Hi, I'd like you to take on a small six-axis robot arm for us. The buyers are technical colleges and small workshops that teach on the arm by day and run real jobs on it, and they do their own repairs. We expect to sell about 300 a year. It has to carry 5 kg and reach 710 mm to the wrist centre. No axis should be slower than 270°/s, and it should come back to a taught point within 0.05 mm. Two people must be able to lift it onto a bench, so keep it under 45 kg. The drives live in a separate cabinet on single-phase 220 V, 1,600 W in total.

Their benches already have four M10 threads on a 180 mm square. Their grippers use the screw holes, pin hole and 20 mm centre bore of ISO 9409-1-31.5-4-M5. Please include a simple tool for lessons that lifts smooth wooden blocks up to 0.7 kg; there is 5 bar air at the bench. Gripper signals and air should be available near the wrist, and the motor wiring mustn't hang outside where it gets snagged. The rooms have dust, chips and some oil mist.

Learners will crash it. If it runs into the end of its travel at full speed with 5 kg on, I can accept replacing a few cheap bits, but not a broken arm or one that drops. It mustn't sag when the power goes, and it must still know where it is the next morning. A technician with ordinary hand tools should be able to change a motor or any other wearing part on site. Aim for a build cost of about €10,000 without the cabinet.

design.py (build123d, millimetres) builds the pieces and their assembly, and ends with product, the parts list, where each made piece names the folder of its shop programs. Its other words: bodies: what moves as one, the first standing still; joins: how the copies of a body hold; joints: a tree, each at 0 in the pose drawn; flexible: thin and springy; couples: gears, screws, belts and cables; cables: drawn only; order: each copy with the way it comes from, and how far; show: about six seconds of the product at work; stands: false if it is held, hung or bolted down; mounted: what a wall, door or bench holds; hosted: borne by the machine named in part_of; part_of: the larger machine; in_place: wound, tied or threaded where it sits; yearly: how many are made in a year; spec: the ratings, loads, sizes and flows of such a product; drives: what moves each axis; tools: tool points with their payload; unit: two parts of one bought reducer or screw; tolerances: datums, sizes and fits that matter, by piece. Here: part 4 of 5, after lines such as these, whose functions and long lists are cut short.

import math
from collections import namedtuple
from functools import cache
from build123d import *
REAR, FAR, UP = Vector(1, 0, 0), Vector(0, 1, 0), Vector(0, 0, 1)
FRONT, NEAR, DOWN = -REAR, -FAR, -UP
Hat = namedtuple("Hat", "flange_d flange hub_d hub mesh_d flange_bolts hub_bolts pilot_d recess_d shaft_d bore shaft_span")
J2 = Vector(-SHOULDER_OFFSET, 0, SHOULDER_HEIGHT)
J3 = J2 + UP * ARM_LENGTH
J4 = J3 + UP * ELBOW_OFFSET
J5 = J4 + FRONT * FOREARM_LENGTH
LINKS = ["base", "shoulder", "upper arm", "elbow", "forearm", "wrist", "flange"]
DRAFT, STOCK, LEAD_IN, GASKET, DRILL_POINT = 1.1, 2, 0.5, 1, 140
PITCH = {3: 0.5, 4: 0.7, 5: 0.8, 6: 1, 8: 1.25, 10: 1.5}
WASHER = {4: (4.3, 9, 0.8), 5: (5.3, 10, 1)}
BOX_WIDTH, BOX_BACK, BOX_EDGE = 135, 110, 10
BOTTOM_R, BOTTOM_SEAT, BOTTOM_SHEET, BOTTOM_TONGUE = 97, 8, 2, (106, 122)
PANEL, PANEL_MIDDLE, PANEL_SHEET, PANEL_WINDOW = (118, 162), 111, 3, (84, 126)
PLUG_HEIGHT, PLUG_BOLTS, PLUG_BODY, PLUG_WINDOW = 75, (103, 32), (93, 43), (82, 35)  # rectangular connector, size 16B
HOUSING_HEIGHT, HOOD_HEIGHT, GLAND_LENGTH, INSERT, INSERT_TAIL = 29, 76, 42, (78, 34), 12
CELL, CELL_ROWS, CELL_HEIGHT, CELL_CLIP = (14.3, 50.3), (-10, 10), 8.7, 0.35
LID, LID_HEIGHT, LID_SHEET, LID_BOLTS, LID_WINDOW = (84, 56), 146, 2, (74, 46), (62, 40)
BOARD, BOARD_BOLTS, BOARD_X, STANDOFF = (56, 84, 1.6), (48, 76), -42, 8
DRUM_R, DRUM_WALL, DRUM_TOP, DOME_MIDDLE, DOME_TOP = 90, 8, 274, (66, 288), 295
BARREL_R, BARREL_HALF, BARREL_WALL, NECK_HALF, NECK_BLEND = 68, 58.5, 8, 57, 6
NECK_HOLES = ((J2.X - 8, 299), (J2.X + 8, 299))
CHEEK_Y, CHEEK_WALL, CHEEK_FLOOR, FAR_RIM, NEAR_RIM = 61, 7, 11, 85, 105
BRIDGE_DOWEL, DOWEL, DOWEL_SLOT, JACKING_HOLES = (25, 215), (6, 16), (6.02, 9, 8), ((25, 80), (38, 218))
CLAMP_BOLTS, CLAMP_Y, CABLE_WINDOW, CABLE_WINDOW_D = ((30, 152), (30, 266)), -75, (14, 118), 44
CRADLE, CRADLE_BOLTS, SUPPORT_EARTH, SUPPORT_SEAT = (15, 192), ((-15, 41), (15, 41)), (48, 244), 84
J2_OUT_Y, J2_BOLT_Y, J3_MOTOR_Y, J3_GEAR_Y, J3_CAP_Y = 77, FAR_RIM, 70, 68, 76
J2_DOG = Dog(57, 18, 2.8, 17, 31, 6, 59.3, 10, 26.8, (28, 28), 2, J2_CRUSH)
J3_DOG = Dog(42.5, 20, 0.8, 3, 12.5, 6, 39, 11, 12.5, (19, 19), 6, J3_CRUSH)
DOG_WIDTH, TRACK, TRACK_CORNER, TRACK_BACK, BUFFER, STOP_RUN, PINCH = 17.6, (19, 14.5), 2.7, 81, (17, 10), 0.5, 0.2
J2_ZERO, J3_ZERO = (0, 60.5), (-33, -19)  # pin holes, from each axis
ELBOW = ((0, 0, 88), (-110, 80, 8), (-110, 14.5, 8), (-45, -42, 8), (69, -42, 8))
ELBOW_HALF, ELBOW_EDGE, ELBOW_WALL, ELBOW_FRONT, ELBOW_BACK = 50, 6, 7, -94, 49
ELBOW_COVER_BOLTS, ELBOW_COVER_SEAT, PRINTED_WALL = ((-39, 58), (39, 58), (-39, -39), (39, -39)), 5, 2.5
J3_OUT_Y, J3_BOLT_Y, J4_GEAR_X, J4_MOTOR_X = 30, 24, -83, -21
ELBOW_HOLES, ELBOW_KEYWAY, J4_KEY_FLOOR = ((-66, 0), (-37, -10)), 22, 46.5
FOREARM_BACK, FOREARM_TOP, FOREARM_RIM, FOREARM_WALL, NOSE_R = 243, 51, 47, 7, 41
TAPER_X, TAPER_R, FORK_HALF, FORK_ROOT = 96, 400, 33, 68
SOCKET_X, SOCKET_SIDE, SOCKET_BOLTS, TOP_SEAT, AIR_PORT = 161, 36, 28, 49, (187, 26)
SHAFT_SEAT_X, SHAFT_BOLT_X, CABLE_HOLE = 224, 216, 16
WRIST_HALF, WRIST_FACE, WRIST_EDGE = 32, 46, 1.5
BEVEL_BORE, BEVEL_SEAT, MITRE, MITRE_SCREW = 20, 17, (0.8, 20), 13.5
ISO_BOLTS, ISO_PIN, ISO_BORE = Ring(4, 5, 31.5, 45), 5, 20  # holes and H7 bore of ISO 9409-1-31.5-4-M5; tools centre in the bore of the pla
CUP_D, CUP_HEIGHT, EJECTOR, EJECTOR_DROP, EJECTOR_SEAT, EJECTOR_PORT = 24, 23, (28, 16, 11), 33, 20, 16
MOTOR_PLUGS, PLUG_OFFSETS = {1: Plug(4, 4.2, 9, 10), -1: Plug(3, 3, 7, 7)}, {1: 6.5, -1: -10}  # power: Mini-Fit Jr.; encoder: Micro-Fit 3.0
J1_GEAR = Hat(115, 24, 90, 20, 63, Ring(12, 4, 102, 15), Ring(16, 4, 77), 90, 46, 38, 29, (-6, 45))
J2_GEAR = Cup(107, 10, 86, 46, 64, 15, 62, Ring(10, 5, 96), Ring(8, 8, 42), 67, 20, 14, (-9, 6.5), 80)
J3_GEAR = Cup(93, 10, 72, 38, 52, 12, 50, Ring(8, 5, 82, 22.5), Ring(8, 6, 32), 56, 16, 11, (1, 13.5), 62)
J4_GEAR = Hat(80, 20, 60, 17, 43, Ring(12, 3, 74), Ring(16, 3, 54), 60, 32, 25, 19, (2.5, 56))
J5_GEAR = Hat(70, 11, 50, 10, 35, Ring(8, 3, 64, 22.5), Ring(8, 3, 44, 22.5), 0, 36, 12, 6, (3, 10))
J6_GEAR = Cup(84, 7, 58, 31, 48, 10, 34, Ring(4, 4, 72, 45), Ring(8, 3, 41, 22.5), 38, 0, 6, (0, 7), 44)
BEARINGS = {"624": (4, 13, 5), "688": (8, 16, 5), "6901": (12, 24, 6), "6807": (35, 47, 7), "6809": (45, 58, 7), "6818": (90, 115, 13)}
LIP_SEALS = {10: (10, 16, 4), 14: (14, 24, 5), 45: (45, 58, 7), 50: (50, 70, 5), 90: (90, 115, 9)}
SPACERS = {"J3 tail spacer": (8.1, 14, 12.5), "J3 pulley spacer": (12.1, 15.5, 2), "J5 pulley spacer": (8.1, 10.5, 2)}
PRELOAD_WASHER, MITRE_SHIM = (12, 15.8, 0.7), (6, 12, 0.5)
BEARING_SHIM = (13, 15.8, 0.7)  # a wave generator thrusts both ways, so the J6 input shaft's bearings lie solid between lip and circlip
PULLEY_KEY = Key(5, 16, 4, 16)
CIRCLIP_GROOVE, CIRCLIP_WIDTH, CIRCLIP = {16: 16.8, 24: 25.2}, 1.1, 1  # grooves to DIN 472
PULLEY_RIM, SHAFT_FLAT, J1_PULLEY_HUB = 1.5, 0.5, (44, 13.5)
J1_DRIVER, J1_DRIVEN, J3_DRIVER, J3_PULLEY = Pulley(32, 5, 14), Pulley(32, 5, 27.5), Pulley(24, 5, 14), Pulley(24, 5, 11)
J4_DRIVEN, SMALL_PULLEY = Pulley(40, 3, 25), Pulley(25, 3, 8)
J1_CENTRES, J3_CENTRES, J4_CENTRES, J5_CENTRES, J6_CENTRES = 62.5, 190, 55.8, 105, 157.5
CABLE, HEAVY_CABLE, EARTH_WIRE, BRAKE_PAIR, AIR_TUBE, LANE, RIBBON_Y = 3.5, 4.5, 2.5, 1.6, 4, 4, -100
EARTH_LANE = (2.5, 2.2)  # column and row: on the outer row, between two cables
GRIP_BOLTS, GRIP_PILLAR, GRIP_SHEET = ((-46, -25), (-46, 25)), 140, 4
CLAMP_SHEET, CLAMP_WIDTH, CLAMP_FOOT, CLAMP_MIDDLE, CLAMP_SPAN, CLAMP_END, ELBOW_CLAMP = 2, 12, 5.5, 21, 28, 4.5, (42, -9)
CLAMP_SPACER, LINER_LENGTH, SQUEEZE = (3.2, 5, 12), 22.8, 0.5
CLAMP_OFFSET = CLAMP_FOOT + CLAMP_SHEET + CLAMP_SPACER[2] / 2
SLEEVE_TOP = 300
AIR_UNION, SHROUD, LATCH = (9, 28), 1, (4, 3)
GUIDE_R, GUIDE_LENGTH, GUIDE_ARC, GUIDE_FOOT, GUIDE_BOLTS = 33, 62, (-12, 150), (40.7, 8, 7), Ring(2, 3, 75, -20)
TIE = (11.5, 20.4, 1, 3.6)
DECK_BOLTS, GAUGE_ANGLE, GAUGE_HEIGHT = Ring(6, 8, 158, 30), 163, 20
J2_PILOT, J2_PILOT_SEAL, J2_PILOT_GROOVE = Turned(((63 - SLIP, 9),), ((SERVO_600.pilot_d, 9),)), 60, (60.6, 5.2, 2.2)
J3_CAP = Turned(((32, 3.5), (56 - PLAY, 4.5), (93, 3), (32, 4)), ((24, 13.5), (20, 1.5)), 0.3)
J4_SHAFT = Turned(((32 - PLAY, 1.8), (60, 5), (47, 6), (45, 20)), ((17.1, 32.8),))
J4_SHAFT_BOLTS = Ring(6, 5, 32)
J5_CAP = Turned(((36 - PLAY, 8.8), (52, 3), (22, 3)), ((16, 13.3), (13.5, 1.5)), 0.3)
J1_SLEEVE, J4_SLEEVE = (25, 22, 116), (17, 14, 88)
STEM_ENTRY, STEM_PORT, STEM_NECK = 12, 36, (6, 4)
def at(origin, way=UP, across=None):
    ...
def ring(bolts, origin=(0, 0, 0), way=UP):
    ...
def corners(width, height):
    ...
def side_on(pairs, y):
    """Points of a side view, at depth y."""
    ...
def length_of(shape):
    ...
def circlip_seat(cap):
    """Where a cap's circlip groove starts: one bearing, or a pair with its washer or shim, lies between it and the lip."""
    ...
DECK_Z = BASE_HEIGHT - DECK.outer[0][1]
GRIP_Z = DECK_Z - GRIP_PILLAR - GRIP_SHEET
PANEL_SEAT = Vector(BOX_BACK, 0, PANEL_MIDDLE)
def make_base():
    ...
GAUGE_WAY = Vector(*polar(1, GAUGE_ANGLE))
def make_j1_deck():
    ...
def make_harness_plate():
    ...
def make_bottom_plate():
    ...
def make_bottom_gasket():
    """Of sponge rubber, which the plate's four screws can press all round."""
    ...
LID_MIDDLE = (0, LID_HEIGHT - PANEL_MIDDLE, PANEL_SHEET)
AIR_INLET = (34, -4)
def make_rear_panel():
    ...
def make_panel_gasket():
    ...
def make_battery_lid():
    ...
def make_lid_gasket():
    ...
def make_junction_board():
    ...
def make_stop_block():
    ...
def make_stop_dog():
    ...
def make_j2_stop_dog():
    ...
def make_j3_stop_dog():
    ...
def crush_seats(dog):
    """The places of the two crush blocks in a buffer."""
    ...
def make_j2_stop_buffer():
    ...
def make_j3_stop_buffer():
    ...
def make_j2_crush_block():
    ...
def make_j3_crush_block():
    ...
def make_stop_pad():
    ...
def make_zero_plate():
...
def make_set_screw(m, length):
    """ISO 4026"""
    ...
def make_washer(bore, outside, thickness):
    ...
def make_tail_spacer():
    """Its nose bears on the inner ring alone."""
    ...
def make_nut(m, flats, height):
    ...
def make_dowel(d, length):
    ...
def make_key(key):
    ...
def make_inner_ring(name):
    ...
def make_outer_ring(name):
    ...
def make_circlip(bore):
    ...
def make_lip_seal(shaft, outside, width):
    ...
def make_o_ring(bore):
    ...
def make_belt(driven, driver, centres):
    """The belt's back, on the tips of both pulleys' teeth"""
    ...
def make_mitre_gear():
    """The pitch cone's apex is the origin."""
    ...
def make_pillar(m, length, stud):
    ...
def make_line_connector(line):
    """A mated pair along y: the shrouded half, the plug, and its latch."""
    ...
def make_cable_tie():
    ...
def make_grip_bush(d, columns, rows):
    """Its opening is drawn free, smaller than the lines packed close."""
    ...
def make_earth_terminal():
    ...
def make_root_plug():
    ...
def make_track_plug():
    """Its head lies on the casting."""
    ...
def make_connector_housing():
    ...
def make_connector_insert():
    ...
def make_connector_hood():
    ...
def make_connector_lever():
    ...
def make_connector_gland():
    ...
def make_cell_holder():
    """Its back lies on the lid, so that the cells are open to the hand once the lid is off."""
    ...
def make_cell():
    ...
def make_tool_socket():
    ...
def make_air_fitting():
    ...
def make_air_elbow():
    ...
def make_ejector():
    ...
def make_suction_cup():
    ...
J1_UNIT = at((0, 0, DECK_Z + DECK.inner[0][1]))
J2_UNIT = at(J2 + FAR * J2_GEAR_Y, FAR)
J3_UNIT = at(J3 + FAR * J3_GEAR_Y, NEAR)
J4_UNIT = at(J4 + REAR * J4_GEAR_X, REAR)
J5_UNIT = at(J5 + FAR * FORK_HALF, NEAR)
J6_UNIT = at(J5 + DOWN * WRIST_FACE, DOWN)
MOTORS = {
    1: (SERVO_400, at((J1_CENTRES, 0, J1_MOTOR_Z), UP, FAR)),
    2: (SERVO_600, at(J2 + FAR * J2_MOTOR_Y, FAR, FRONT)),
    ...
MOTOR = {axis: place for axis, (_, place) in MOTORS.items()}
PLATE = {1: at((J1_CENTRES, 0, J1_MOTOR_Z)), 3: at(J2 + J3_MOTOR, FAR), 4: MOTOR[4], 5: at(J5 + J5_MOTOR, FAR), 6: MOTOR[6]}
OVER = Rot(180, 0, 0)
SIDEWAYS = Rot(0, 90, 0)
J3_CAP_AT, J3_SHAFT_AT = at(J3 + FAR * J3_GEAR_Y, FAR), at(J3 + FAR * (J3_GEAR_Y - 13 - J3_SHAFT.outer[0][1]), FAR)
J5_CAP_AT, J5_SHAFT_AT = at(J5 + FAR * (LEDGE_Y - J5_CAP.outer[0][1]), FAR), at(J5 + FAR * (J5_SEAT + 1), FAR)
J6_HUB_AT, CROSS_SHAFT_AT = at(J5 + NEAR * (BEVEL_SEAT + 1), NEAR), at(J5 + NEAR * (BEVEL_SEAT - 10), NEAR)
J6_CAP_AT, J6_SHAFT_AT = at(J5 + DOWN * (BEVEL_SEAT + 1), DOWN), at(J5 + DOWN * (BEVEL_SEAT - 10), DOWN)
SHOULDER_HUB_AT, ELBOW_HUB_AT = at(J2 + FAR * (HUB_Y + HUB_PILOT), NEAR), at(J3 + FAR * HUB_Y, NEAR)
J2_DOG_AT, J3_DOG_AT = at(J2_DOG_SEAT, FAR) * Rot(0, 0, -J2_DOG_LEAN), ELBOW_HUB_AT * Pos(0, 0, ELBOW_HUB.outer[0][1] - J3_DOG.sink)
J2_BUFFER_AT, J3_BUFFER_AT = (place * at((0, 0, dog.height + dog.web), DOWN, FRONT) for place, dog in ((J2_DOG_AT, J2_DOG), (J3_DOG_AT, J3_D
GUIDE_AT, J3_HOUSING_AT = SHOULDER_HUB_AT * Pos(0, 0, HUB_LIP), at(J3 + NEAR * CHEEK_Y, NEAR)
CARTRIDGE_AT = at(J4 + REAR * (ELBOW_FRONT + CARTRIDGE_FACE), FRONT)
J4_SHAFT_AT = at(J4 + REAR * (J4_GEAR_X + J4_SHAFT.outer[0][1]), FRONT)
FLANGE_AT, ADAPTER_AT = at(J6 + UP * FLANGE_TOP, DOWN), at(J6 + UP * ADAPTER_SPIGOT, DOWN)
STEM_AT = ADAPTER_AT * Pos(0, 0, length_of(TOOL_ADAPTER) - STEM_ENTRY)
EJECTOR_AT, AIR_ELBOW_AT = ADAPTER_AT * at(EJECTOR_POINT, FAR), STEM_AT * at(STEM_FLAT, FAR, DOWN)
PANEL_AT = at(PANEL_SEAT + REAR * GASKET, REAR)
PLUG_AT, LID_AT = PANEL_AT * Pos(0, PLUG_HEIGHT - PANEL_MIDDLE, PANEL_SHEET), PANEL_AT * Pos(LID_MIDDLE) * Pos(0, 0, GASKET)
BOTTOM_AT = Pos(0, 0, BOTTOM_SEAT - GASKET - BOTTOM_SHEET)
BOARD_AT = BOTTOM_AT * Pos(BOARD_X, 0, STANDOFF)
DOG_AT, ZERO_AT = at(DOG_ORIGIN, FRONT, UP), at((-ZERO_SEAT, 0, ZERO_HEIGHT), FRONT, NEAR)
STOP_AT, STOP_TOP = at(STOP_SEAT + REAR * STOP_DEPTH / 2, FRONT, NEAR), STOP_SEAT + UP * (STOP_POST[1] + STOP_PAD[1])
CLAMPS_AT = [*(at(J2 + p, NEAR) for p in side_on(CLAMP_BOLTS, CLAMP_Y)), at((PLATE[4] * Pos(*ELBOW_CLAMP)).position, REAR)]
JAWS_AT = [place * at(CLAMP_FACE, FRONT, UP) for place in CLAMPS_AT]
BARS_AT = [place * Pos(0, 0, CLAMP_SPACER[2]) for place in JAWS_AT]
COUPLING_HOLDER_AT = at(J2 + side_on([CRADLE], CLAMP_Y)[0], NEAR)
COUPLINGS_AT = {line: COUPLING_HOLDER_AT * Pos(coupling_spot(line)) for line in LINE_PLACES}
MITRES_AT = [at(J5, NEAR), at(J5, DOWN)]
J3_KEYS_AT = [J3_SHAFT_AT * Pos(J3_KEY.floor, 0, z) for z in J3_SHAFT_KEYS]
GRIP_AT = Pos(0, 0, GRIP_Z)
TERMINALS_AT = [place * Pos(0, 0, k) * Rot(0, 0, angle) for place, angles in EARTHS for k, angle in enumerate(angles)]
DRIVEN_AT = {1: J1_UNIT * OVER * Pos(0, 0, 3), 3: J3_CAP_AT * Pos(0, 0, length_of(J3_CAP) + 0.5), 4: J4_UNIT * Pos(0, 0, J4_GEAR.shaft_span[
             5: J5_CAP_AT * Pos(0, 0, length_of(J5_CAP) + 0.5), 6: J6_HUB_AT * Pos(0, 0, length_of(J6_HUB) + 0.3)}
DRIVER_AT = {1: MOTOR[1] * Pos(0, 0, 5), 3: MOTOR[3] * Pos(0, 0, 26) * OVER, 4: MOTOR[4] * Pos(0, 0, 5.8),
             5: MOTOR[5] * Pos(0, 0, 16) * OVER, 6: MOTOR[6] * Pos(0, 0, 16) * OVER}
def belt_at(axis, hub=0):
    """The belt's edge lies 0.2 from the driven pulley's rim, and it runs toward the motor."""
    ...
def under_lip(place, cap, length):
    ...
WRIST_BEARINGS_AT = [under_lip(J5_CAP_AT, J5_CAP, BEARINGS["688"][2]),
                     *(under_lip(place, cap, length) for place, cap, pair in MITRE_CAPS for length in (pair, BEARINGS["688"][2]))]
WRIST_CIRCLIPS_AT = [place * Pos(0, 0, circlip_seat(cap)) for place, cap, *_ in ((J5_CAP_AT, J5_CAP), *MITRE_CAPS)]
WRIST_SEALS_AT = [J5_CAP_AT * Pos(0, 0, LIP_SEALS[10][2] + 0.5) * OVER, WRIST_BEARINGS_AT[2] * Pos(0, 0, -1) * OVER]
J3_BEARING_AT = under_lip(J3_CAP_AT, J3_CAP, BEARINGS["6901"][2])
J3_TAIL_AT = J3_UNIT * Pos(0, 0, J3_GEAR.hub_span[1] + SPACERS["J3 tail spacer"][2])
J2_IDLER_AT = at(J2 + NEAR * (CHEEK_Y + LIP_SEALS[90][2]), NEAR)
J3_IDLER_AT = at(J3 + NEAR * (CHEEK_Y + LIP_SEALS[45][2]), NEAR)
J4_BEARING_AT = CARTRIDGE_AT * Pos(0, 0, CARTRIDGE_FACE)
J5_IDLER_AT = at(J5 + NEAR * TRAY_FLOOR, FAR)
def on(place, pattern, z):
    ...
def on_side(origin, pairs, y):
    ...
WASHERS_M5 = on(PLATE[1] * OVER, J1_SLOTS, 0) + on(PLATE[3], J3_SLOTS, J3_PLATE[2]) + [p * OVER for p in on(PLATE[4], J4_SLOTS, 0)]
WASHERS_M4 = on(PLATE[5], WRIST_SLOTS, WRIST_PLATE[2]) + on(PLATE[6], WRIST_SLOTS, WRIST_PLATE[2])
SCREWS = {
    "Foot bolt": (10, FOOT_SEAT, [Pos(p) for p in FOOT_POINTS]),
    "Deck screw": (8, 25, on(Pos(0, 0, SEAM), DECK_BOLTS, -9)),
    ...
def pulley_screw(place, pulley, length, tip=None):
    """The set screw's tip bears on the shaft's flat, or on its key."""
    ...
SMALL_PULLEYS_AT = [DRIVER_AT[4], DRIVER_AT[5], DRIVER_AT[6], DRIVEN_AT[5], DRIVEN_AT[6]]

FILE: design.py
SET_SCREWS = {
    "J1 set screw": (3, 12, [pulley_screw(DRIVER_AT[1], J1_DRIVER, 12, MOTOR_KEY.floor + MOTOR_KEY.width)]),
    "J3 set screw": (3, 6, [pulley_screw(p, J3_PULLEY, 6, key.floor + key.width) for p, key in ((DRIVER_AT[3], PULLEY_KEY), (DRIVEN_AT[3], J3_KEY))]),
    "J4 set screw": (3, 5, [pulley_screw(DRIVEN_AT[4], J4_DRIVEN, 5)]),
    "Wrist set screw": (3, 6, [pulley_screw(p, SMALL_PULLEY, 6) for p in SMALL_PULLEYS_AT]),
    "Mitre set screw": (3, 3, [p * Pos(6 - SHAFT_FLAT, 0, MITRE_SCREW) * SIDEWAYS for p in MITRES_AT]),
    "Blanking screw": (6, 5, [at(GAUGE_WAY * (DRUM_R - 0.2) + UP * (DECK_Z + GAUGE_HEIGHT), GAUGE_WAY),
                              *(p for side in (1, -1) for p in on_side(Vector(), LIFT_BOLTS, side * LIFT_Y)),
                              *on_side(Vector(), NECK_HOLES, -NECK_HALF), *on_side(J2, [J2_ZERO], TRACK_BACK), *on_side(J3, [J3_ZERO], -SUPPORT_SEAT),
                              *on(Pos(J3), ELBOW_HOLES, ELBOW[0][2] + 0.6), at(J5 + SPARE_PORT.points[0], DOWN),
                              at(J2 + NEAR_RIM_HOLE.points[0] + RIM_WAY * 0.6, RIM_WAY, FAR)]),
}


def screws(name):
    m, length, places = (SCREWS | SET_SCREWS)[name]
    return [place * (make_screw if name in SCREWS else make_set_screw)(m, length) for place in places]


def motor_parts(make, *axes):
    return [MOTOR[axis] * make(MOTORS[axis][0]) for axis in axes]


def motor_plugs(side):
    return [place * Pos(motor_socket(motor, side)) * make_motor_plug(MOTOR_PLUGS[side]) for motor, place in MOTORS.values()]


if __name__ == "__main__":
    arm_gasket, forearm_gasket, forearm_cover = make_arm_gasket(), make_forearm_gasket(), make_forearm_cover()
    wrist_pulley, wrist_plate = make_wrist_pulley(), make_wrist_motor_plate()
    harness_clamp, clamp_bar, clamp_liner = make_harness_clamp(), make_clamp_bar(), make_clamp_liner()
    assembly = Compound(children=[
        Location() * make_base(),  # Base-1
        Pos(0, 0, DECK_Z) * make_j1_deck(),  # J1 deck-1
        at((0, 0, BOTTOM_SEAT), DOWN) * make_bottom_gasket(),  # Bottom gasket-1
        BOTTOM_AT * make_bottom_plate(),  # Bottom plate-1
        *[p * make_washer(3, 4.2, STANDOFF) for p in on(BOARD_AT, corners(*BOARD_BOLTS), -STANDOFF)],  # Standoff
        BOARD_AT * make_junction_board(),  # Junction board-1
        at(PANEL_SEAT, REAR) * make_panel_gasket(),  # Panel gasket-1
        PANEL_AT * make_rear_panel(),  # Rear panel-1
        PANEL_AT * Pos(LID_MIDDLE) * make_lid_gasket(),  # Lid gasket-1
        LID_AT * make_battery_lid(),  # Battery lid-1
        LID_AT * OVER * make_cell_holder(),  # Cell holder-1
        *[LID_AT * OVER * Pos(-CELL[1] / 2, y, CELL_HEIGHT) * SIDEWAYS * make_cell() for y in CELL_ROWS],  # Backup cell
        PLUG_AT * make_connector_housing(),  # Connector housing-1
        PLUG_AT * make_connector_insert(),  # Connector insert-1
        PLUG_AT * make_connector_hood(),  # Connector hood-1
        PLUG_AT * make_connector_lever(),  # Connector lever-1
        PLUG_AT * make_connector_gland(),  # Connector gland-1
        *[p * make_air_fitting() for p in (PANEL_AT * Pos(*AIR_INLET, PANEL_SHEET), Pos(J5 + AIR_SEAT))],  # Air fitting
        STOP_AT * make_stop_block(),  # Stop block-1
        at(STOP_TOP, DOWN) * make_stop_pad(),  # Stop pad-1
        Pos(STOP_TOP) * make_washer(*WASHER[4]),  # Stop pad washer-1
        ZERO_AT * make_zero_plate(),  # Zero plate-1

        J1_UNIT * make_hat_spline(J1_GEAR),  # J1 circular spline-1
        J1_UNIT * make_hat_flexspline(J1_GEAR),  # J1 flexspline-1
        J1_UNIT * make_hat_generator(J1_GEAR),  # J1 wave generator-1
        J1_UNIT * make_rollers(J1_GEAR),  # J1 crossed roller bearing-1
        DRIVEN_AT[1] * make_j1_input_pulley(),  # J1 input pulley-1
        DRIVER_AT[1] * make_j1_motor_pulley(),  # J1 motor pulley-1
        belt_at(1, J1_PULLEY_HUB[1]) * make_belt(J1_DRIVEN, J1_DRIVER, J1_CENTRES),  # J1 belt-1
        PLATE[1] * make_j1_motor_plate(),  # J1 motor plate-1
        *[p * make_pillar(5, GRIP_PILLAR, 7) for p in on(at((0, 0, DECK_Z), DOWN), GRIP_BOLTS, 0)],  # Harness pillar
        GRIP_AT * make_harness_plate(),  # Harness plate-1
        *[Pos(0, 0, z) * make_grip_bush(J1_SLEEVE[1], 4, 3) for z in (GRIP_Z + GRIP_SHEET, SLEEVE_TOP)],  # J1 cable grommet
        *[p * make_earth_terminal() for p in TERMINALS_AT],  # Earth terminal
        at((0, 0, SLEEVE_TOP), DOWN) * make_j1_cable_sleeve(),  # J1 cable sleeve-1
        Location() * make_shoulder(),  # Shoulder-1
        DOG_AT * make_stop_dog(),  # Stop dog-1

        J2_UNIT * make_cup_spline(J2_GEAR),  # J2 circular spline-1
        J2_UNIT * make_cup_flexspline(J2_GEAR),  # J2 flexspline-1
        J2_UNIT * Rot(0, 0, 180) * make_cup_generator(J2_GEAR),  # J2 wave generator-1
        J2_UNIT * make_rollers(J2_GEAR),  # J2 crossed roller bearing-1
        J2_UNIT * Pos(0, 0, 0.6) * make_o_ring(J2_GEAR.o_ring),  # J2 O-ring-1
        J2_UNIT * Pos(0, 0, J2_GEAR.hub_span[1]) * make_washer(5.3, 19, 2),  # J2 end washer-1
        MOTOR[2] * Pos(MOTOR_KEY.floor, 0, MOTOR_KEY.z) * make_key(MOTOR_KEY),  # Motor key-1
        *[MOTOR[axis] * Pos(PULLEY_KEY.floor, 0, PULLEY_KEY.z) * make_key(PULLEY_KEY) for axis in (1, 3)],  # Pulley key
        SHOULDER_HUB_AT * make_shoulder_hub(),  # Shoulder hub-1
        MOTOR[2] * make_j2_pilot_ring(),  # J2 pilot ring-1
        MOTOR[2] * Pos(0, 0, J2_PILOT_GROOVE[1] + J2_PILOT_GROOVE[2] / 2) * make_o_ring(J2_PILOT_SEAL),  # J2 pilot O-ring-1
        GUIDE_AT * make_j2_cable_guide(),  # J2 cable guide-1
        GUIDE_AT * Pos(GUIDE_R - 0.05 + TIE[0] / 2, 0, TIE_Z) * make_cable_tie(),  # Cable tie-1
        J2_DOG_AT * make_j2_stop_dog(),  # J2 stop dog-1
        at(J2 + FAR * J2_BOLT_Y, FAR) * make_j2_pressure_ring(),  # J2 pressure ring-1
        J2_IDLER_AT * make_inner_ring("6818"),  # J2 idle bearing inner ring-1
        J2_IDLER_AT * make_outer_ring("6818"),  # J2 idle bearing outer ring-1
        at(J2 + NEAR * CHEEK_Y, NEAR) * make_lip_seal(*LIP_SEALS[90]),  # J2 lip seal-1
        Pos(J2) * make_upper_arm(),  # Upper arm-1
        Pos(J2) * make_side_support(),  # Side support-1
        *[at(J2 + hole.points[0], hole.way, FAR) * make_track_plug() for hole in (FAR_RIM_HOLE, SIGHT_HOLE)],  # Track plug
        at(J2 + side_on([BRIDGE_DOWEL], 9 - CHEEK_Y)[0], NEAR) * make_dowel(*DOWEL),  # Support dowel-1
        J3_HOUSING_AT * make_j3_idle_housing(),  # J3 idle housing-1
        J2_BUFFER_AT * make_j2_stop_buffer(),  # J2 stop buffer-1
        *[J2_BUFFER_AT * seat * make_j2_crush_block() for seat in crush_seats(J2_DOG)],  # J2 crush block
        J3_BUFFER_AT * make_j3_stop_buffer(),  # J3 stop buffer-1
        *[J3_BUFFER_AT * seat * make_j3_crush_block() for seat in crush_seats(J3_DOG)],  # J3 crush block
        *[p * harness_clamp for p in CLAMPS_AT],  # Harness clamp
        *[p * clamp_bar for p in BARS_AT],  # Clamp bar
        *[p * clamp_liner for jaw, bar in zip(JAWS_AT, BARS_AT) for p in (jaw, bar * OVER)],  # Clamp liner
        *[p * make_washer(*CLAMP_SPACER) for jaw in JAWS_AT for p in on(jaw, CLAMP_HOLES, 0)],  # Clamp spacer
        COUPLING_HOLDER_AT * make_coupling_holder(),  # Coupling holder-1
        COUPLINGS_AT["Air"] * at((0, 0, 0), FAR) * make_washer(2.5, *AIR_UNION),  # Air union-1
        COUPLINGS_AT["Motor"] * make_line_connector("Motor"),  # Motor line connector-1
        COUPLINGS_AT["Brake"] * make_line_connector("Brake"),  # Brake line connector-1
        COUPLINGS_AT["Encoder"] * make_line_connector("Encoder"),  # Encoder line connector-1
        COUPLINGS_AT["Signal"] * make_line_connector("Signal"),  # Signal line connector-1
        *[at(J2 + FAR * y, NEAR) * arm_gasket for y in (FAR_RIM + GASKET, -NEAR_RIM)],  # Arm gasket
        Pos(J2 + FAR * (FAR_RIM + GASKET)) * make_belt_cover(),  # Belt cover-1
        Pos(J2 + NEAR * (NEAR_RIM + GASKET)) * make_harness_cover(),  # Harness cover-1

        J3_UNIT * make_cup_spline(J3_GEAR),  # J3 circular spline-1
        J3_UNIT * make_cup_flexspline(J3_GEAR),  # J3 flexspline-1
        J3_UNIT * make_cup_generator(J3_GEAR),  # J3 wave generator-1
        J3_UNIT * make_rollers(J3_GEAR),  # J3 crossed roller bearing-1
        J3_UNIT * Pos(0, 0, 0.6) * make_o_ring(J3_GEAR.o_ring),  # J3 O-ring-1
        J3_UNIT * Pos(0, 0, J3_GEAR.hub_span[1]) * make_tail_spacer(),  # J3 tail spacer-1
        J3_TAIL_AT * make_inner_ring("688"),  # J3 tail bearing inner ring-1
        J3_TAIL_AT * make_outer_ring("688"),  # J3 tail bearing outer ring-1
        J3_TAIL_AT * Pos(0, 0, BEARINGS["688"][2]) * make_washer(3.2, 10, 2),  # J3 end washer-1
        J3_CAP_AT * make_j3_bearing_cap(),  # J3 bearing cap-1
        J3_SHAFT_AT * make_j3_input_shaft(),  # J3 input shaft-1
        *[p * make_key(J3_KEY) for p in J3_KEYS_AT],  # J3 key
        J3_BEARING_AT * make_inner_ring("6901"),  # J3 input bearing inner ring-1
        J3_BEARING_AT * make_outer_ring("6901"),  # J3 input bearing outer ring-1
        J3_CAP_AT * Pos(0, 0, circlip_seat(J3_CAP)) * make_circlip(24),  # J3 circlip-1
        J3_CAP_AT * Pos(0, 0, LIP_SEALS[14][2]) * OVER * make_lip_seal(*LIP_SEALS[14]),  # J3 input seal-1
        under_lip(J3_CAP_AT, J3_CAP, 0) * make_washer(*SPACERS["J3 pulley spacer"]),  # J3 pulley spacer-1
        DRIVER_AT[3] * make_j3_motor_pulley(),  # J3 motor pulley-1
        DRIVEN_AT[3] * make_j3_pulley(),  # J3 pulley-1
        belt_at(3) * make_belt(J3_PULLEY, J3_DRIVER, J3_CENTRES),  # J3 belt-1
        PLATE[3] * make_j3_motor_plate(),  # J3 motor plate-1
        Pos(J3) * make_elbow_housing(),  # Elbow housing-1
        ELBOW_HUB_AT * make_elbow_hub(),  # Elbow hub-1
        J3_DOG_AT * make_j3_stop_dog(),  # J3 stop dog-1
        at(J3 + FAR * J3_BOLT_Y, NEAR) * make_j3_pressure_ring(),  # J3 pressure ring-1
        *[p * make_inner_ring("6809") for p in (J3_IDLER_AT, J4_BEARING_AT)],  # Elbow bearing inner ring
        *[p * make_outer_ring("6809") for p in (J3_IDLER_AT, J4_BEARING_AT)],  # Elbow bearing outer ring
        *[p * make_lip_seal(*LIP_SEALS[45]) for p in (at(J3 + NEAR * CHEEK_Y, NEAR), J4_BEARING_AT * Pos(0, 0, 14) * OVER)],  # Elbow lip seal
        at(J3 + REAR * ELBOW_BACK, REAR) * make_elbow_gasket(),  # Elbow gasket-1
        Pos(J3) * make_elbow_cover(),  # Elbow cover-1

        J4_UNIT * make_hat_spline(J4_GEAR),  # J4 circular spline-1
        J4_UNIT * make_hat_flexspline(J4_GEAR),  # J4 flexspline-1
        J4_UNIT * make_hat_generator(J4_GEAR),  # J4 wave generator-1
        J4_UNIT * make_rollers(J4_GEAR),  # J4 crossed roller bearing-1
        CARTRIDGE_AT * make_j4_cartridge(),  # J4 cartridge-1
        J4_SHAFT_AT * make_j4_shaft(),  # J4 shaft-1
        J4_SHAFT_AT * Pos(0, 0, length_of(J4_SHAFT)) * OVER * make_j4_cable_sleeve(),  # J4 cable sleeve-1
        DRIVEN_AT[4] * make_j4_input_pulley(),  # J4 input pulley-1
        belt_at(4) * make_belt(J4_DRIVEN, SMALL_PULLEY, J4_CENTRES),  # J4 belt-1
        PLATE[4] * make_j4_motor_plate(),  # J4 motor plate-1
        Pos(J5) * make_forearm(),  # Forearm-1
        at(J5 + REAR * SHAFT_BOLT_X, FRONT, UP) * make_grip_bush(CABLE_HOLE, 3, 2),  # J4 cable grommet-1
        at(J5 + REAR * FORK_ROOT, FRONT) * make_root_plug(),  # Root plug-1
        Pos(J5 + SOCKET_SEAT) * make_tool_socket(),  # Tool socket-1
        *[at(J5 + way * FOREARM_RIM, way) * forearm_gasket for way in (FAR, NEAR)],  # Forearm gasket
        *[Pos(J5) * turn * Pos(0, FOREARM_RIM + GASKET, 0) * forearm_cover for turn in (Location(), OVER)],  # Forearm cover

        J5_UNIT * make_hat_spline(J5_GEAR),  # J5 circular spline-1
        J5_UNIT * make_hat_flexspline(J5_GEAR),  # J5 flexspline-1
        J5_UNIT * make_hat_generator(J5_GEAR),  # J5 wave generator-1
        J5_UNIT * make_rollers(J5_GEAR),  # J5 crossed roller bearing-1
        at(J5 + FAR * WRIST_HALF, NEAR) * make_lip_seal(*LIP_SEALS[50]),  # J5 lip seal-1
        J5_CAP_AT * make_j5_bearing_cap(),  # J5 bearing cap-1
        J5_SHAFT_AT * make_j5_input_shaft(),  # J5 input shaft-1

        J5_SHAFT_AT * make_inner_ring("624"),  # J5 tail bearing inner ring-1
        J5_SHAFT_AT * make_outer_ring("624"),  # J5 tail bearing outer ring-1
        under_lip(J5_CAP_AT, J5_CAP, 0) * make_washer(*SPACERS["J5 pulley spacer"]),  # J5 pulley spacer-1
        J5_IDLER_AT * make_inner_ring("6807"),  # J5 idle bearing inner ring-1
        J5_IDLER_AT * make_outer_ring("6807"),  # J5 idle bearing outer ring-1
        *[p * make_inner_ring("688") for p in WRIST_BEARINGS_AT],  # Wrist bearing inner ring
        *[p * make_outer_ring("688") for p in WRIST_BEARINGS_AT],  # Wrist bearing outer ring
        *[p * make_circlip(16) for p in WRIST_CIRCLIPS_AT],  # Wrist circlip
        *[p * make_lip_seal(*LIP_SEALS[10]) for p in WRIST_SEALS_AT],  # Wrist input seal
        WRIST_CIRCLIPS_AT[1] * Pos(0, 0, CIRCLIP) * make_washer(*PRELOAD_WASHER),  # Wave washer-1
        WRIST_CIRCLIPS_AT[2] * Pos(0, 0, CIRCLIP) * make_washer(*BEARING_SHIM),  # J6 bearing shim-1
        *[p * Pos(0, 0, BEVEL_SEAT) * make_washer(*MITRE_SHIM) for p in MITRES_AT],  # Mitre shim
        *[p * wrist_pulley for p in SMALL_PULLEYS_AT],  # Wrist pulley
        *[PLATE[axis] * wrist_plate for axis in (5, 6)],  # Wrist motor plate
        belt_at(5) * make_belt(SMALL_PULLEY, SMALL_PULLEY, J5_CENTRES),  # J5 belt-1
        belt_at(6) * make_belt(SMALL_PULLEY, SMALL_PULLEY, J6_CENTRES),  # J6 belt-1
        Pos(J5) * make_wrist_body(),  # Wrist body-1
        J6_HUB_AT * make_wrist_hub(),  # Wrist hub-1
        CROSS_SHAFT_AT * make_j6_cross_shaft(),  # J6 cross shaft-1
        *[p * make_mitre_gear() for p in MITRES_AT],  # Mitre gear
        J6_CAP_AT * make_j6_bearing_cap(),  # J6 bearing cap-1
        J6_SHAFT_AT * make_j6_input_shaft(),  # J6 input shaft-1
        J6_UNIT * make_cup_spline(J6_GEAR),  # J6 circular spline-1
        J6_UNIT * make_cup_flexspline(J6_GEAR),  # J6 flexspline-1
        J6_UNIT * make_cup_generator(J6_GEAR),  # J6 wave generator-1
        J6_UNIT * Pos(0, 0, J6_GEAR.hub_span[1]) * make_washer(3.2, 10, 2),  # J6 end washer-1
        J6_UNIT * make_rollers(J6_GEAR),  # J6 crossed roller bearing-1
        J6_UNIT * Pos(0, 0, 0.6) * make_o_ring(J6_GEAR.o_ring),  # J6 O-ring-1
        FLANGE_AT * make_tool_flange(),  # Tool flange-1

        ADAPTER_AT * make_tool_adapter(),  # Tool adapter-1
        ADAPTER_AT * Pos(ISO_BOLTS.circle / 2, 0, ADAPTER_SPIGOT - 5.5) * make_dowel(ISO_PIN, 10),  # Tool dowel-1
        STEM_AT * make_tool_stem(),  # Tool stem-1
        STEM_AT * Pos(0, 0, STEM_ENTRY) * make_nut(8, 13, 4),  # Stem nut-1
        STEM_AT * Pos(0, 0, CUP_SEAT) * make_suction_cup(),  # Suction cup-1
        EJECTOR_AT * make_ejector(),  # Vacuum ejector-1
        AIR_ELBOW_AT * make_air_elbow(),  # Air elbow-1

        *motor_parts(make_stator, 1, 3),  # Servo 400 W stator
        *motor_parts(make_rotor, 1, 3),  # Servo 400 W rotor
        *motor_parts(make_brake, 1, 3),  # Servo 400 W brake
        *motor_parts(make_encoder, 1, 3),  # Servo 400 W encoder
        *motor_parts(make_stator, 2),  # Servo 600 W stator
        *motor_parts(make_rotor, 2),  # Servo 600 W rotor
        *motor_parts(make_brake, 2),  # Servo 600 W brake
        *motor_parts(make_encoder, 2),  # Servo 600 W encoder
        *motor_parts(make_stator, 4),  # Servo 100 W stator
        *motor_parts(make_rotor, 4),  # Servo 100 W rotor
        *motor_parts(make_brake, 4),  # Servo 100 W brake
        *motor_parts(make_encoder, 4),  # Servo 100 W encoder
        *motor_parts(make_stator, 5, 6),  # Servo 50 W stator
        *motor_parts(make_rotor, 5, 6),  # Servo 50 W rotor
        *motor_parts(make_brake, 5, 6),  # Servo 50 W brake
        *motor_parts(make_encoder, 5, 6),  # Servo 50 W encoder
        *motor_plugs(1),  # Motor lead plug
        *motor_plugs(-1),  # Encoder lead plug

        *[p * make_washer(*WASHER[5]) for p in WASHERS_M5],  # Plate washer
        *[p * make_washer(*WASHER[4]) for p in WASHERS_M4],  # Wrist plate washer
        *[p * make_washer(*WASHER[5]) for p in on(at(J5, FRONT), J4_SHAFT_BOLTS, -SHAFT_BOLT_X)],  # Forearm washer
        *screws("Foot bolt"),  # Foot bolt
        *screws("Deck screw"),  # Deck screw
        *screws("Bottom screw"),  # Bottom screw
        *screws("Earth screw"),  # Earth screw
        *screws("Harness plate screw"),  # Harness plate screw
        *screws("Board screw"),  # Board screw
        *screws("Panel screw"),  # Panel screw
        *screws("Connector screw"),  # Connector screw
        *screws("Lid screw"),  # Lid screw
        *screws("Holder screw"),  # Holder screw
        *screws("Stop block screw"),  # Stop block screw
        *screws("Stop pad screw"),  # Stop pad screw
        *screws("Zero plate screw"),  # Zero plate screw
        *screws("Dog screw"),  # Dog screw
        *screws("J1 spline screw"),  # J1 spline screw
        *screws("J1 output screw"),  # J1 output screw
        *screws("J1 pulley screw"),  # J1 pulley screw
        *screws("Large motor screw"),  # Large motor screw
        *screws("J2 motor screw"),  # J2 motor screw
        *screws("Small motor screw"),  # Small motor screw
        *screws("Plate screw"),  # Plate screw
        *screws("J1 plate screw"),  # J1 plate screw
        *screws("Belt tension screw"),  # Belt tension screw
        *screws("Wrist plate screw"),  # Wrist plate screw
        *screws("J2 spline screw"),  # J2 spline screw
        *screws("J2 output screw"),  # J2 output screw
        *screws("J2 end screw with thread lock"),  # J2 end screw with thread lock
        *screws("Hub screw"),  # Hub screw
        *screws("Stop screw"),  # Stop screw
        *screws("J3 dog screw"),  # J3 dog screw
        *screws("Guide screw"),  # Guide screw
        *screws("Support screw"),  # Support screw
        *screws("Clamp screw"),  # Clamp screw
        *screws("Clamp bar screw"),  # Clamp bar screw
        *screws("Coupling holder screw"),  # Coupling holder screw
        *screws("Idle housing screw"),  # Idle housing screw
        *screws("Cheek screw"),  # Cheek screw
        *screws("Arm cover screw"),  # Arm cover screw
        *screws("J3 spline screw"),  # J3 spline screw
        *screws("J3 output screw"),  # J3 output screw
        *screws("J3 end screw with thread lock"),  # J3 end screw with thread lock
        *screws("Elbow cover screw"),  # Elbow cover screw
        *screws("Cartridge screw with thread lock"),  # Cartridge screw with thread lock
        *screws("J4 flange screw"),  # J4 flange screw
        *screws("J4 output screw"),  # J4 output screw
        *screws("Forearm screw"),  # Forearm screw
        *screws("Socket screw"),  # Socket screw
        *screws("Forearm cover screw"),  # Forearm cover screw
        *screws("J5 spline screw"),  # J5 spline screw
        *screws("J5 output screw"),  # J5 output screw
        *screws("Wrist hub screw"),  # Wrist hub screw
        *screws("J6 cap screw"),  # J6 cap screw
        *screws("J6 end screw with thread lock"),  # J6 end screw with thread lock
        *screws("J6 spline screw"),  # J6 spline screw
        *screws("J6 output screw"),  # J6 output screw
        *screws("Zero hole screw"),  # Zero hole screw
        *screws("Tool screw"),  # Tool screw
        *screws("Ejector screw"),  # Ejector screw
        *screws("J1 set screw"),  # J1 set screw
        *screws("J3 set screw"),  # J3 set screw
        *screws("J4 set screw"),  # J4 set screw
        *screws("Wrist set screw"),  # Wrist set screw
        *screws("Mitre set screw"),  # Mitre set screw
        *screws("Blanking screw"),  # Blanking screw
    ])


# ================================================================ harness
def route(d, finish, bends):
    """A cable along straight runs with bends of three diameters' radius; each corner is (body, point)."""
    points = [Vector(p) for _, p in bends]
    ways = [(b - a).normalized() for a, b in zip(points, points[1:])]
    through = [(bends[0][0], points[0], ways[0])]
    for (body, _), corner, before, after in zip(bends[1:], points[1:], ways, ways[1:]):
        lead = max(3 * d * math.tan(math.radians(before.get_angle(after)) / 2), 3)
        through += [(body, corner - before * lead, before), (body, corner + after * lead, after)]
    through.append((bends[-1][0], points[-1], ways[-1]))
    return {"d": d, "finish": finish, "through": through}


def bunched(column, row):
    """A lane's place in J1, where the harness lies four wide and three thick."""
    across, deep = (1.5, 2.65) if (column, row) == EARTH_LANE else divmod(2 * column + (row > 0), 3)
    return Vector(LANE * (across - 1.5), LANE * (deep - 1), 0)


def line_size(column, row):
    return {(0, 1): HEAVY_CABLE, (5, 1): HEAVY_CABLE, (1, -1): AIR_TUBE}.get((column, row), CABLE)


def clamped(column, row):
    """A lane's place in each of the three clamps, where the rows lie on each other and the earth wire between two cables."""
    across = CABLE + SQUEEZE if (column, row) == EARTH_LANE else row * line_size(column, -row) / 2
    return [point_of(place, turn * across - CLAMP_OFFSET, 0, CLAMP_MIDDLE + turn * LANE * (3 - column)) for place, turn in zip(CLAMPS_AT, (1, 1, -1))]


def coupled(line, column, row):
    """A lane's corners from the lower clamp to its coupling, and from there to the upper clamp."""
    (lower, upper, _), spot = clamped(column, row), COUPLINGS_AT[line].position
    socket = Vector(spot.X, lower.Y, spot.Z)
    plug = socket + UP * coupling_size(line)[2]
    return [[("upper arm", p) for p in run] for run in ((lower + UP * 16, socket + DOWN * 10, socket), (plug, plug + UP * 10, upper + DOWN * 16))]


def trunk(column, row):
    """The corners of one lane of the flat harness, six cables wide and two thick, with a bow or loop of slack at each joint."""
    a, b = LANE * (column - 2.5), LANE * row / 2
    c, y, drum = bunched(column, row), RIBBON_Y + a, GUIDE_R + PRINTED_WALL + (LANE + CABLE) / 2
    lower, upper, rise = clamped(column, row)
    bore = Vector(0, LANE + EARTH_WIRE / 2, 0) if (column, row) == EARTH_LANE else Vector(0, b, LANE * (2 - column))
    return {
        "J1": [("base", c + UP * (GRIP_Z + 14)), ("base", c + (-22, 0, 122)), ("base", c + UP * 174), ("shoulder", c + UP * (SLEEVE_TOP + 11)),
               ("shoulder", J2 + (a, -24 - b, -35 - b))],
        "J2": [*(("shoulder", J2 + (x, y, z)) for x, z in ((a, -35 - b), (drum + b, -35 - b), (drum + b, 20))),
               *(("upper arm", J2 + (x + b, y, z + dz)) for x, z, dz in ((drum + 4, 84, 1.4 * b), (-41, 52, 1.4 * b), (-28, 124, -b))),
               ("upper arm", lower + DOWN * (22 + b))],
        "J3": [("upper arm", upper + UP * (14 + b / 2)), ("upper arm", J3 + (b - 32, y - 3, -36)),
               ("upper arm", J3 + (a - 2, -99 - b, 5 + b)), ("elbow", Vector(rise.X, rise.Y, J3.Z + 5 + b)), ("elbow", Vector(rise.X, rise.Y, J4.Z + 11 - a))],
        "loop": [("elbow", J4 + (58 + b, -28 - b, bore.Z + 3)), ("elbow", J4 + bore + REAR * (58 + b))],
        "J4": [("forearm", J5 + bore + REAR * (SHAFT_BOLT_X - 12))],
    }


def lead_in(axis, side, body, reach):
    """The last run of a motor's cable, square to its plug."""
    motor, place = MOTORS[axis]
    return [(body, (place * Pos(motor_socket(motor, side) + REAR * (MOTOR_PLUGS[side].body + out))).position) for out in (reach, 0)]


INSERT_X, INSERT_Z = BOX_BACK + GASKET + PANEL_SHEET - INSERT_TAIL, 62
ENCODER_SOCKETS = [(x, y) for y in (24, 0, -24) for x in (-17, -6)]
TRUNK_SOCKET, CELL_SOCKET, SOCKET_HEIGHT, FLOOR_RUN = (18, -14), (18, 24), 8, 38


def board_lead(spot, height):
    top = (BOARD_AT * Pos(*spot, BOARD[2] + SOCKET_HEIGHT)).position
    return [("base", top), ("base", (top.X, top.Y, height))]


def from_insert(column, row):
    a, low = LANE * (column - 2.5), FLOOR_RUN - LANE * (column % 2)
    return [("base", p) for p in ((INSERT_X, a, INSERT_Z), (80, a, INSERT_Z), (40, a, low), bunched(column, row) + UP * low)]


def runs(lane, *names):
    return [corner for name in names for corner in lane[name]]


def motor_cables(axis, side):
    """Phases, earth and brake from the connector (side 1), or the encoder's cable from the junction board (side -1)."""
    column = {1: 0, 2: 0, 3: 5, 4: 4, 5: 2, 6: 3}[axis]
    lane, apart, beyond = trunk(column, side), PLUG_OFFSETS[side], []
    socket, plug = coupled("Motor" if side > 0 else "Encoder", column, side)
    start = from_insert(column, side) if side > 0 else board_lead(ENCODER_SOCKETS[axis - 1], FLOOR_RUN + 2 * (axis % 2) - 1)
    if side < 0 and axis > 1:
        start.append(("base", bunched(column, side) + UP * (FLOOR_RUN + 2)))
    bends = start + runs(lane, "J1", "J2") + socket
    if axis == 1:
        bends = ([("base", (INSERT_X, 20, INSERT_Z)), ("base", (75, 20, INSERT_Z)), ("base", (30, 47, INSERT_Z - 14))] if side > 0
                 else start + [("base", (-30, 46, FLOOR_RUN + 6))])
        bends += [("base", (25, 46, 77))] + lead_in(1, side, "base", 21 - 2 * side)
    elif axis == 2:
        bends = start + lane["J1"] + [("shoulder", J2 + (x, y, -35 - side * LANE / 2)) for x, y in ((-2.5 * LANE, -96), (-45, RIBBON_Y))]
        bends += lead_in(2, side, "shoulder", 19 + side)
    elif axis == 3:
        top, window = lane["J2"][-1][1] + UP * (42 + 3 * side), J2 + (CABLE_WINDOW[0] - apart, -79, CABLE_WINDOW[1] - 14)
        back = [top, (top.X - 32, -79, top.Z), window]
        bends = start + runs(lane, "J1", "J2") + [("upper arm", p) for p in back] + lead_in(3, side, "upper arm", 20)
    elif axis == 4:
        beyond = plug + lane["J3"] + [("elbow", J3 + (42, -18 + apart / 2, 32))] + lead_in(4, side, "elbow", 20)
    else:
        beyond = plug + runs(lane, "J3", "loop", "J4")
        if axis == 5:
            beyond += [("forearm", J5 + (186, -22 + side * 2, 34)), ("forearm", J5 + (140, -24 + side * 2, 34 - side * 2))]
        beyond += lead_in(axis, side, "forearm", (27 - side * 2 if axis == 5 else 21) - MOTOR_PLUGS[side].body)
    d = HEAVY_CABLE if side > 0 and axis < 4 else CABLE
    return [route(d, "orange rubber" if side > 0 else "green rubber", run) for run in (bends, beyond) if run]


def brake_pairs():
    """The wrist brakes' pairs leave their wraps at the clamps, for a connector of their own."""
    for column in (2, 3, 4):
        (lower, upper, _), (socket, plug) = clamped(column, 1), coupled("Brake", column, 1)
        yield route(BRAKE_PAIR, "orange rubber", [("upper arm", lower), *socket])
        yield route(BRAKE_PAIR, "orange rubber", [*plug, ("upper arm", upper)])


def user_lines(line, finish, row, start, end):
    lane, (socket, plug) = trunk(1, row), coupled(line, 1, row)
    return [route(line_size(1, row), finish, run)
            for run in (start + runs(lane, "J1", "J2") + socket, plug + runs(lane, "J3", "loop", "J4") + [("forearm", J5 + p) for p in end])]


def earth_wires():
    """From the connector to the base, and on across each joint to the next link's earth screw."""
    lane, (lower, upper, _) = trunk(*EARTH_LANE), clamped(*EARTH_LANE)
    ends = [[(LINKS[k // 2], point_of(place, x, 0, z)) for x, z in ((27, 6), (16, 2.5))] for k, place in enumerate(TERMINALS_AT)]
    ways = [[("base", p) for p in ((INSERT_X, -34, 84), (50, -34, 84), (45, -36, 14))],
            [("base", (-6, -24, 27)), ("base", bunched(*EARTH_LANE) + UP * 27), *lane["J1"][:-1]],
            [("shoulder", J2 + (-22, -8, -42)), *lane["J1"][-1:], *lane["J2"], ("upper arm", lower + UP * 13), ("upper arm", J2 + (55, -92, 173))],
            [("upper arm", upper + DOWN * 10), *lane["J3"][:-1], ("elbow", lane["J3"][-1][1] + UP * 16), ("elbow", J4 + (36, -10, 18))],
            [("elbow", J4 + (24, LANE + EARTH_WIRE / 2, 0)), *lane["J4"], ("forearm", J5 + (194, -4, -10)), ("forearm", J5 + (194, -24, 0))]]
    return [route(EARTH_WIRE, "yellow plastic", (ends[2 * k - 1][::-1] if k else []) + way + ends[2 * k]) for k, way in enumerate(ways)]


def point_of(place, *local):
    return (place * Pos(*local)).position


AIR_TAIL = point_of(PANEL_AT, *AIR_INLET, PANEL_SHEET - 9)
LOOP_TOP, GLAND_END = Vector(-249, -30, 862), point_of(PLUG_AT, 0, 0, HOUSING_HEIGHT + HOOD_HEIGHT + GLAND_LENGTH)
# Supply: the cabinet takes 220 V single phase through its breaker. Its six drives give 3 x 200 V through the base connector: 2.5 A
# (7.5 A peak) to J1 and J3, 4.5 A (7.5 A) to J2, 0.9 A (2.7 A) to J4, J5 and J6. Its fused 24 V, 3 A rail releases the six
# brakes (0.35 A each) through the drives' brake outputs. Each orange cable is a bundle of fine-stranded thin-wall ETFE wires in a PTFE wrap:
# three phases and earth, of 0.75 mm2 (1.45 across) to J1, J2 and J3 and of 0.33 mm2 (1.1 across) to the wrist, and the brake's pair (0.8).
# Yellow wires of 1.5 mm2 bond base, shoulder, upper arm, elbow and forearm at screws of their own, 0.03 ohm from end to end.
# Each green cable is screened and sheathed, with cores of 0.08 mm2 (0.7 across): 5 V (0.1 A, from the drives), ground, a twisted data pair
# and 3.6 V from the backup cells, which the junction board guards with a diode each and 100 ohms. The board carries the screens on to
# the trunk and to the base. The stop buttons on cabinet and pendant open the contactors of the drives and the brake rail.
# The lines lie loose and greased, and are clamped with each joint at mid travel: 240 mm twist at J1, 180 at J3 and 260 at J4.
# At J2 they bow over 275 mm between tie and clamp, of which the forward stop draws 240 round the guide.
# The harness is two looms, which meet under the harness cover at four connectors, no two alike: the wrist motors' phases and earths, their
# brakes, their encoders, and the user's signals. In each motor's own plug an empty column of cavities parts the brake's pair from the
# phases by 8.4 mm. The lines are threaded from the motors toward the base with bare, staggered crimp contacts (3.2 across), which then click
# into their housings: no housing passes the J1 or J4 sleeve, and those of the upper loom pass the elbow hub.
# The J4 belt comes off over the upper loom's ends, and the J1 belt over the connector's insert.
# The grey cable brings the user's 24 V, 1 A signals to the tool socket, and the blue tube air to the port beside it.
# A valve in the cabinet lets 5 bar into the black tube; the ejector then draws on the cup, and vents it when the valve shuts.
# With that outside tube fitted, the program keeps J4 and J6 within a quarter turn.
CABLES = [
    *(cable for axis in MOTORS for side in (1, -1) for cable in motor_cables(axis, side)),
    *brake_pairs(),
    *user_lines("Signal", "grey rubber", 1, from_insert(1, 1), [(188, 4, 26), (SOCKET_X, 0, 26), (SOCKET_X, 0, TOP_SEAT - 8)]),
    *user_lines("Air", "blue plastic", -1, [("base", p) for p in (AIR_TAIL, (20, AIR_TAIL.Y, 98), (0, AIR_TAIL.Y, 30), bunched(1, -1) + UP * 30)],
                [(*AIR_PORT, 22), (*AIR_PORT, TOP_SEAT - 9)]),
    *earth_wires(),
    route(7, "green rubber", board_lead(TRUNK_SOCKET, 47) + [("base", (10, -30, 47)), ("base", (60, -24, 47)), ("base", (85, -24, INSERT_Z)), ("base", (INSERT_X, -24, INSERT_Z))]),
    route(2.5, "red rubber", board_lead(CELL_SOCKET, 40) + [("base", (20, 40, LID_HEIGHT)), ("base", (106, 39, LID_HEIGHT)), ("base", (106, 28, LID_HEIGHT))]),
    {"d": 4, "finish": "black plastic", "through": [
        ("base", (-30, 340, 3), REAR), ("base", (124, 100, 95), (0.2, -1, 0.6)), ("base", (131, -25, 150), (-0.1, -1, 0.6)),
        ("base", (108, -76, 194), (-0.7, -0.4, 0.7)), ("shoulder", (0, -119, 281), (-0.7, -0.1, 0.7)),
        ("upper arm", (-34, -123, 350), UP), ("upper arm", (-29, -123, 500), UP), ("upper arm", (-27, -123, 680), UP),
        ("upper arm", (-66, -125, 735), (-0.88, 0, 0.47)), ("forearm", (-153, -68, 809), (-0.7, 0.3, 0.65)),
        ("forearm", LOOP_TOP + (8, 0, 4), FRONT), ("forearm", LOOP_TOP + (-22, -12, -16), (-0.5, -0.45, -0.75)),
        ("forearm", (-297, -70, 790), (-0.4, -0.2, -1)), ("forearm", (-333, -66, 705), (-0.35, 0.25, -1)),
        ("flange", point_of(EJECTOR_AT, EJECTOR_PORT, EJECTOR[1] / 2 + 4, EJECTOR[2] / 2), DOWN)]},
    {"d": 4, "finish": "#d8dcd8 plastic", "through": [
        ("flange", point_of(EJECTOR_AT, EJECTOR_PORT, -EJECTOR[1] / 2 - 4, EJECTOR[2] / 2), DOWN), ("flange", point_of(AIR_ELBOW_AT, 9.5, 0, 14), DOWN)]},
    {"d": 6, "finish": "#e4e6dc plastic", "through": [  # a spare tube from the unused air port holds the black tube clear of the arm
        ("forearm", J5 + AIR_SEAT + UP * 14, UP), ("forearm", LOOP_TOP + (4, 0, -1), FRONT),
        ("forearm", (-314, -64, 803), (-0.4, -0.1, -1)), ("forearm", (-339, -65, 706), (-0.25, 0, -1))]},
    {"d": 9, "finish": "#3f9fd8 plastic", "through": [("forearm", LOOP_TOP + (x, 0, 1), FRONT) for x in (9, -3)]},
    {"d": 18, "finish": "black rubber", "through": [
        ("base", GLAND_END, REAR), ("base", GLAND_END + (75, 100, 0), FAR), ("base", (300, 235, PLUG_HEIGHT), (-0.6, 0.8, 0)),
        ("base", (130, 335, 35), (-1, 0.25, -0.3)), ("base", (-30, 353, 9), FRONT)]},  # to the cabinet
]


# ================================================================ product
def made(material, finish, *names):
    return {name: {"folder": name.lower().replace(" ", "_"), "material": material, "finish": finish} for name in names}


def threads(m, points, way, depth, male=False):
    return [{"male": male, "d": m, "pitch": PITCH[m], "from": Vector(p), "to": Vector(p) + way * depth} for p in points]


def bought(what, finish, material, grams=None, tapped_holes=None):
    return {"bought": what, "finish": finish, "material": material} | ({"grams": grams} if grams else {}) | ({"threads": tapped_holes} if tapped_holes else {})


def crimp_family(plug):
    family, rating = {4.2: ("Mini-Fit Jr.", "600 V 9 A"), 3: ("Micro-Fit 3.0", "250 V 2 A")}[plug.pitch]
    return f"{family}, {2 * plug.columns} pins at {plug.pitch} mm, {rating}, keyed and latched"


def servo(motor, watts, torque, brake, grams):
    what = (f"AC servo motor {watts} W 200 V 3000 rpm {torque} N m, with 24 V holding brake {brake} N m, 17-bit absolute encoder, "
            f"oil seal and its shaft cut to {motor.shaft_length}")
    shaft_end = threads(5, [(0, 0, motor.shaft_length)], DOWN, 11) if motor.shaft_d == 14 else None
    looks = (("stator", "black paint", "aluminium"), ("rotor", "steel", "steel"), ("brake", "dark grey paint", "steel"), ("encoder", "black plastic", "PBT-GF30"))
    return {f"Servo {watts} W {part}": bought(what, finish, material, mass, shaft_end if part == "rotor" else None)
            for (part, finish, material), mass in zip(looks, grams)}


def reducer(axis, model, gear, grams, spline=None, generator=None):
    what = f"strain wave reducer {model} with crossed roller output bearing"
    hat = isinstance(gear, Hat)
    holes = (threads(gear.hub_bolts.m, ring(gear.hub_bolts), UP, 9) if hat else spline,
             None if hat else threads(gear.out_bolts.m, ring(gear.out_bolts, (0, 0, gear.length)), DOWN, gear.out - 2), generator, None)
    return {name[:-2]: bought(what, "steel", "steel", mass, tapped_holes) for name, mass, tapped_holes in zip(unit(axis), grams, holes)}


def bearing(name, size):
    bore, outside, width = BEARINGS[size]
    what = {"bought": f"BEARING {size}"} if bore < 30 else bought(f"sealed ball bearing {size}-2RS C3, {bore} x {outside} x {width}", "steel", "steel")
    return {f"{name} inner ring": what, f"{name} outer ring": what}


def some(name, first=1, last=None):
    """Copies first to last; of a screw."""
    return [f"{name}-{k}" for k in range(first, (last or len((SCREWS | SET_SCREWS)[name][2])) + 1)]


def unit(axis):
    return [f"J{axis} {part}-1" for part in ("circular spline", "flexspline", "wave generator", "crossed roller bearing")]


def splines(axis):
    return [name for name in unit(axis) if "generator" not in name]


SERVO_COPY = {1: (400, 1), 2: (600, 1), 3: (400, 2), 4: (100, 1), 5: (50, 1), 6: (50, 2)}


def motor_part(axis, part):
    return f"Servo {SERVO_COPY[axis][0]} W {part}-{SERVO_COPY[axis][1]}"


def motor_unit(axis):
    return [motor_part(axis, part) for part in ("stator", "brake", "encoder", "rotor")]


def plugs(axis):
    return [f"Motor lead plug-{axis}", f"Encoder lead plug-{axis}"]


def motor_case(axis):
    return motor_unit(axis)[:3] + plugs(axis)


def rings(name, copy=1):
    return [f"{name} inner ring-{copy}", f"{name} outer ring-{copy}"]


def earthing(link):
    """A link's terminals and their screw."""
    return [*some("Earth terminal", 2 * link - 1, min(2 * link, len(TERMINALS_AT))), f"Earth screw-{link}"]


def clamp_parts(k):
    """Bracket, liners, spacers, the bar's screws, the bar and the foot's screw."""
    pairs = (name for part in ("Clamp liner", "Clamp spacer", "Clamp bar screw") for name in some(part, 2 * k - 1, 2 * k))
    return [f"Harness clamp-{k}", *pairs, f"Clamp bar-{k}", f"Clamp screw-{k}"]


def put(copies, way=None, travel=60):
    return {"put": [copies] if isinstance(copies, str) else copies} | ({"from": way, "travel": travel} if way else {})


def group(name, way, travel, *steps):
    return [{"group": name, "steps": list(steps)}, put("@" + name, way, travel)]


def drive_group(axis, plate, pulley, set_screw, motor_screws, way, travel, *keys):
    """A motor with its plate and pulley, built on the bench. The J1 and J4 motors bring their belts along, over the driven pulley's open end."""
    shaft, side, belt = Plane(MOTOR[axis]).z_dir, Plane(MOTOR[axis]).x_dir, f"J{axis} belt-1"
    steps = [put(motor_unit(axis)), put(plate, shaft), put(motor_screws, -shaft, 130), *[put(key, side) for key in keys], put(pulley, shaft), put(set_screw, side)]
    if axis in (1, 4):
        return group(f"J{axis} motor", way, travel, *steps, put(belt, shaft))
    return [*group(f"J{axis} motor", way, travel, *steps),
            {"put": [belt], "in_place": "wound"}]  # an endless belt, slipped over the pulleys while the plate is loose


def clamp_steps(k, travel):
    """A clamp is closed at the loom's mark while the lines are drawn out of the link, and then screwed in."""
    bracket, inner, outer, *pairs, bar, screw = clamp_parts(k)
    side, way = Plane(JAWS_AT[k - 1]).z_dir, Plane(CLAMPS_AT[k - 1]).z_dir
    steps = (put(name, side, 30) for name in (inner, pairs[:2], outer, bar, pairs[2:]))
    return [*group(f"clamp {k}", way, travel, put(bracket), *steps), put(screw, way, travel)]


def plug_in(axis, way, travel):
    """The loom's plugs go into a motor that is in place."""
    return {"put": plugs(axis), "path": [Plane(MOTOR[axis]).x_dir * (MOTOR_PLUGS[1].nose + 0.5), way * travel]}

def mitre_steps(k, shaft, washer, way, *seals):
    """Outer rings slide into the cap, and each inner ring is backed while the shaft is pressed through it.
    The shims are then chosen on the bench, to set the gear 0 to 0.05 behind its place, measured from the cap's flange. With the wrist body's
    seats held to 0.03, the flanks keep 0.015 to 0.16 of gap; the backlash is read at the cross shaft's pulley.
    The J6 input shaft is first shimmed to 0.01 to 0.03 of end play, and is drawn toward the mesh while its gear is set."""
    return [put(rings("Wrist bearing", 2 * k + 1), -way), *(put(seal, -way) for seal in seals),
            *group(f"mitre shaft {k}", -way, 60, put(shaft), put(rings("Wrist bearing", 2 * k), -way)),
            *(put(name, -way) for name in (washer, f"Wrist circlip-{k + 1}", f"Mitre shim-{k}", f"Mitre gear-{k}")),
            put(f"Mitre set screw-{k}", REAR)]


def bores(cuts, faces=()):
    """A milled piece's H7 bores, and points on the faces that are held to them."""
    rounds = [{"at": cut.points[0] - cut.way * min(cut.depth / 2, 5), "d": cut.size, "size": "H7", "position": 0.04 if cut.size <= 100 else 0.06}
              for cut in cuts if cut.kind == "fit"]
    return {"general": "ISO 2768-mK", "features": rounds + [{"at": point, "place": 0.03} for point in faces]}


def fits(shape, outer, inner=None, faces=()):
    """The bands of a turned piece's steps, by their number, on the sizes as drawn; and faces (radius, z) that are held along the axis."""
    def middle(steps, k):
        return sum(length for _, length in steps[:k]) + steps[k][1] / 2

    rounds = [{"at": (-shape.outer[k][0] / 2, 0, middle(shape.outer, k)), "size": size, "ra": 0.8} for k, size in outer.items()]
    rounds += [{"at": (0, 0, middle(shape.inner, k)), "d": shape.inner[k][0], "size": size, "ra": 0.8} for k, size in (inner or {}).items()]
    return {"general": "ISO 2768-mK", "features": rounds + [{"at": (0, r, z), "place": 0.03} for r, z in faces]}


def cap_fits(cap, outer):
    (bore, depth), (lip, _) = cap.inner
    return fits(cap, outer, {0: "H7"}, [((bore + lip) / 4, depth), (bore / 2 + 0.2, circlip_seat(cap))])
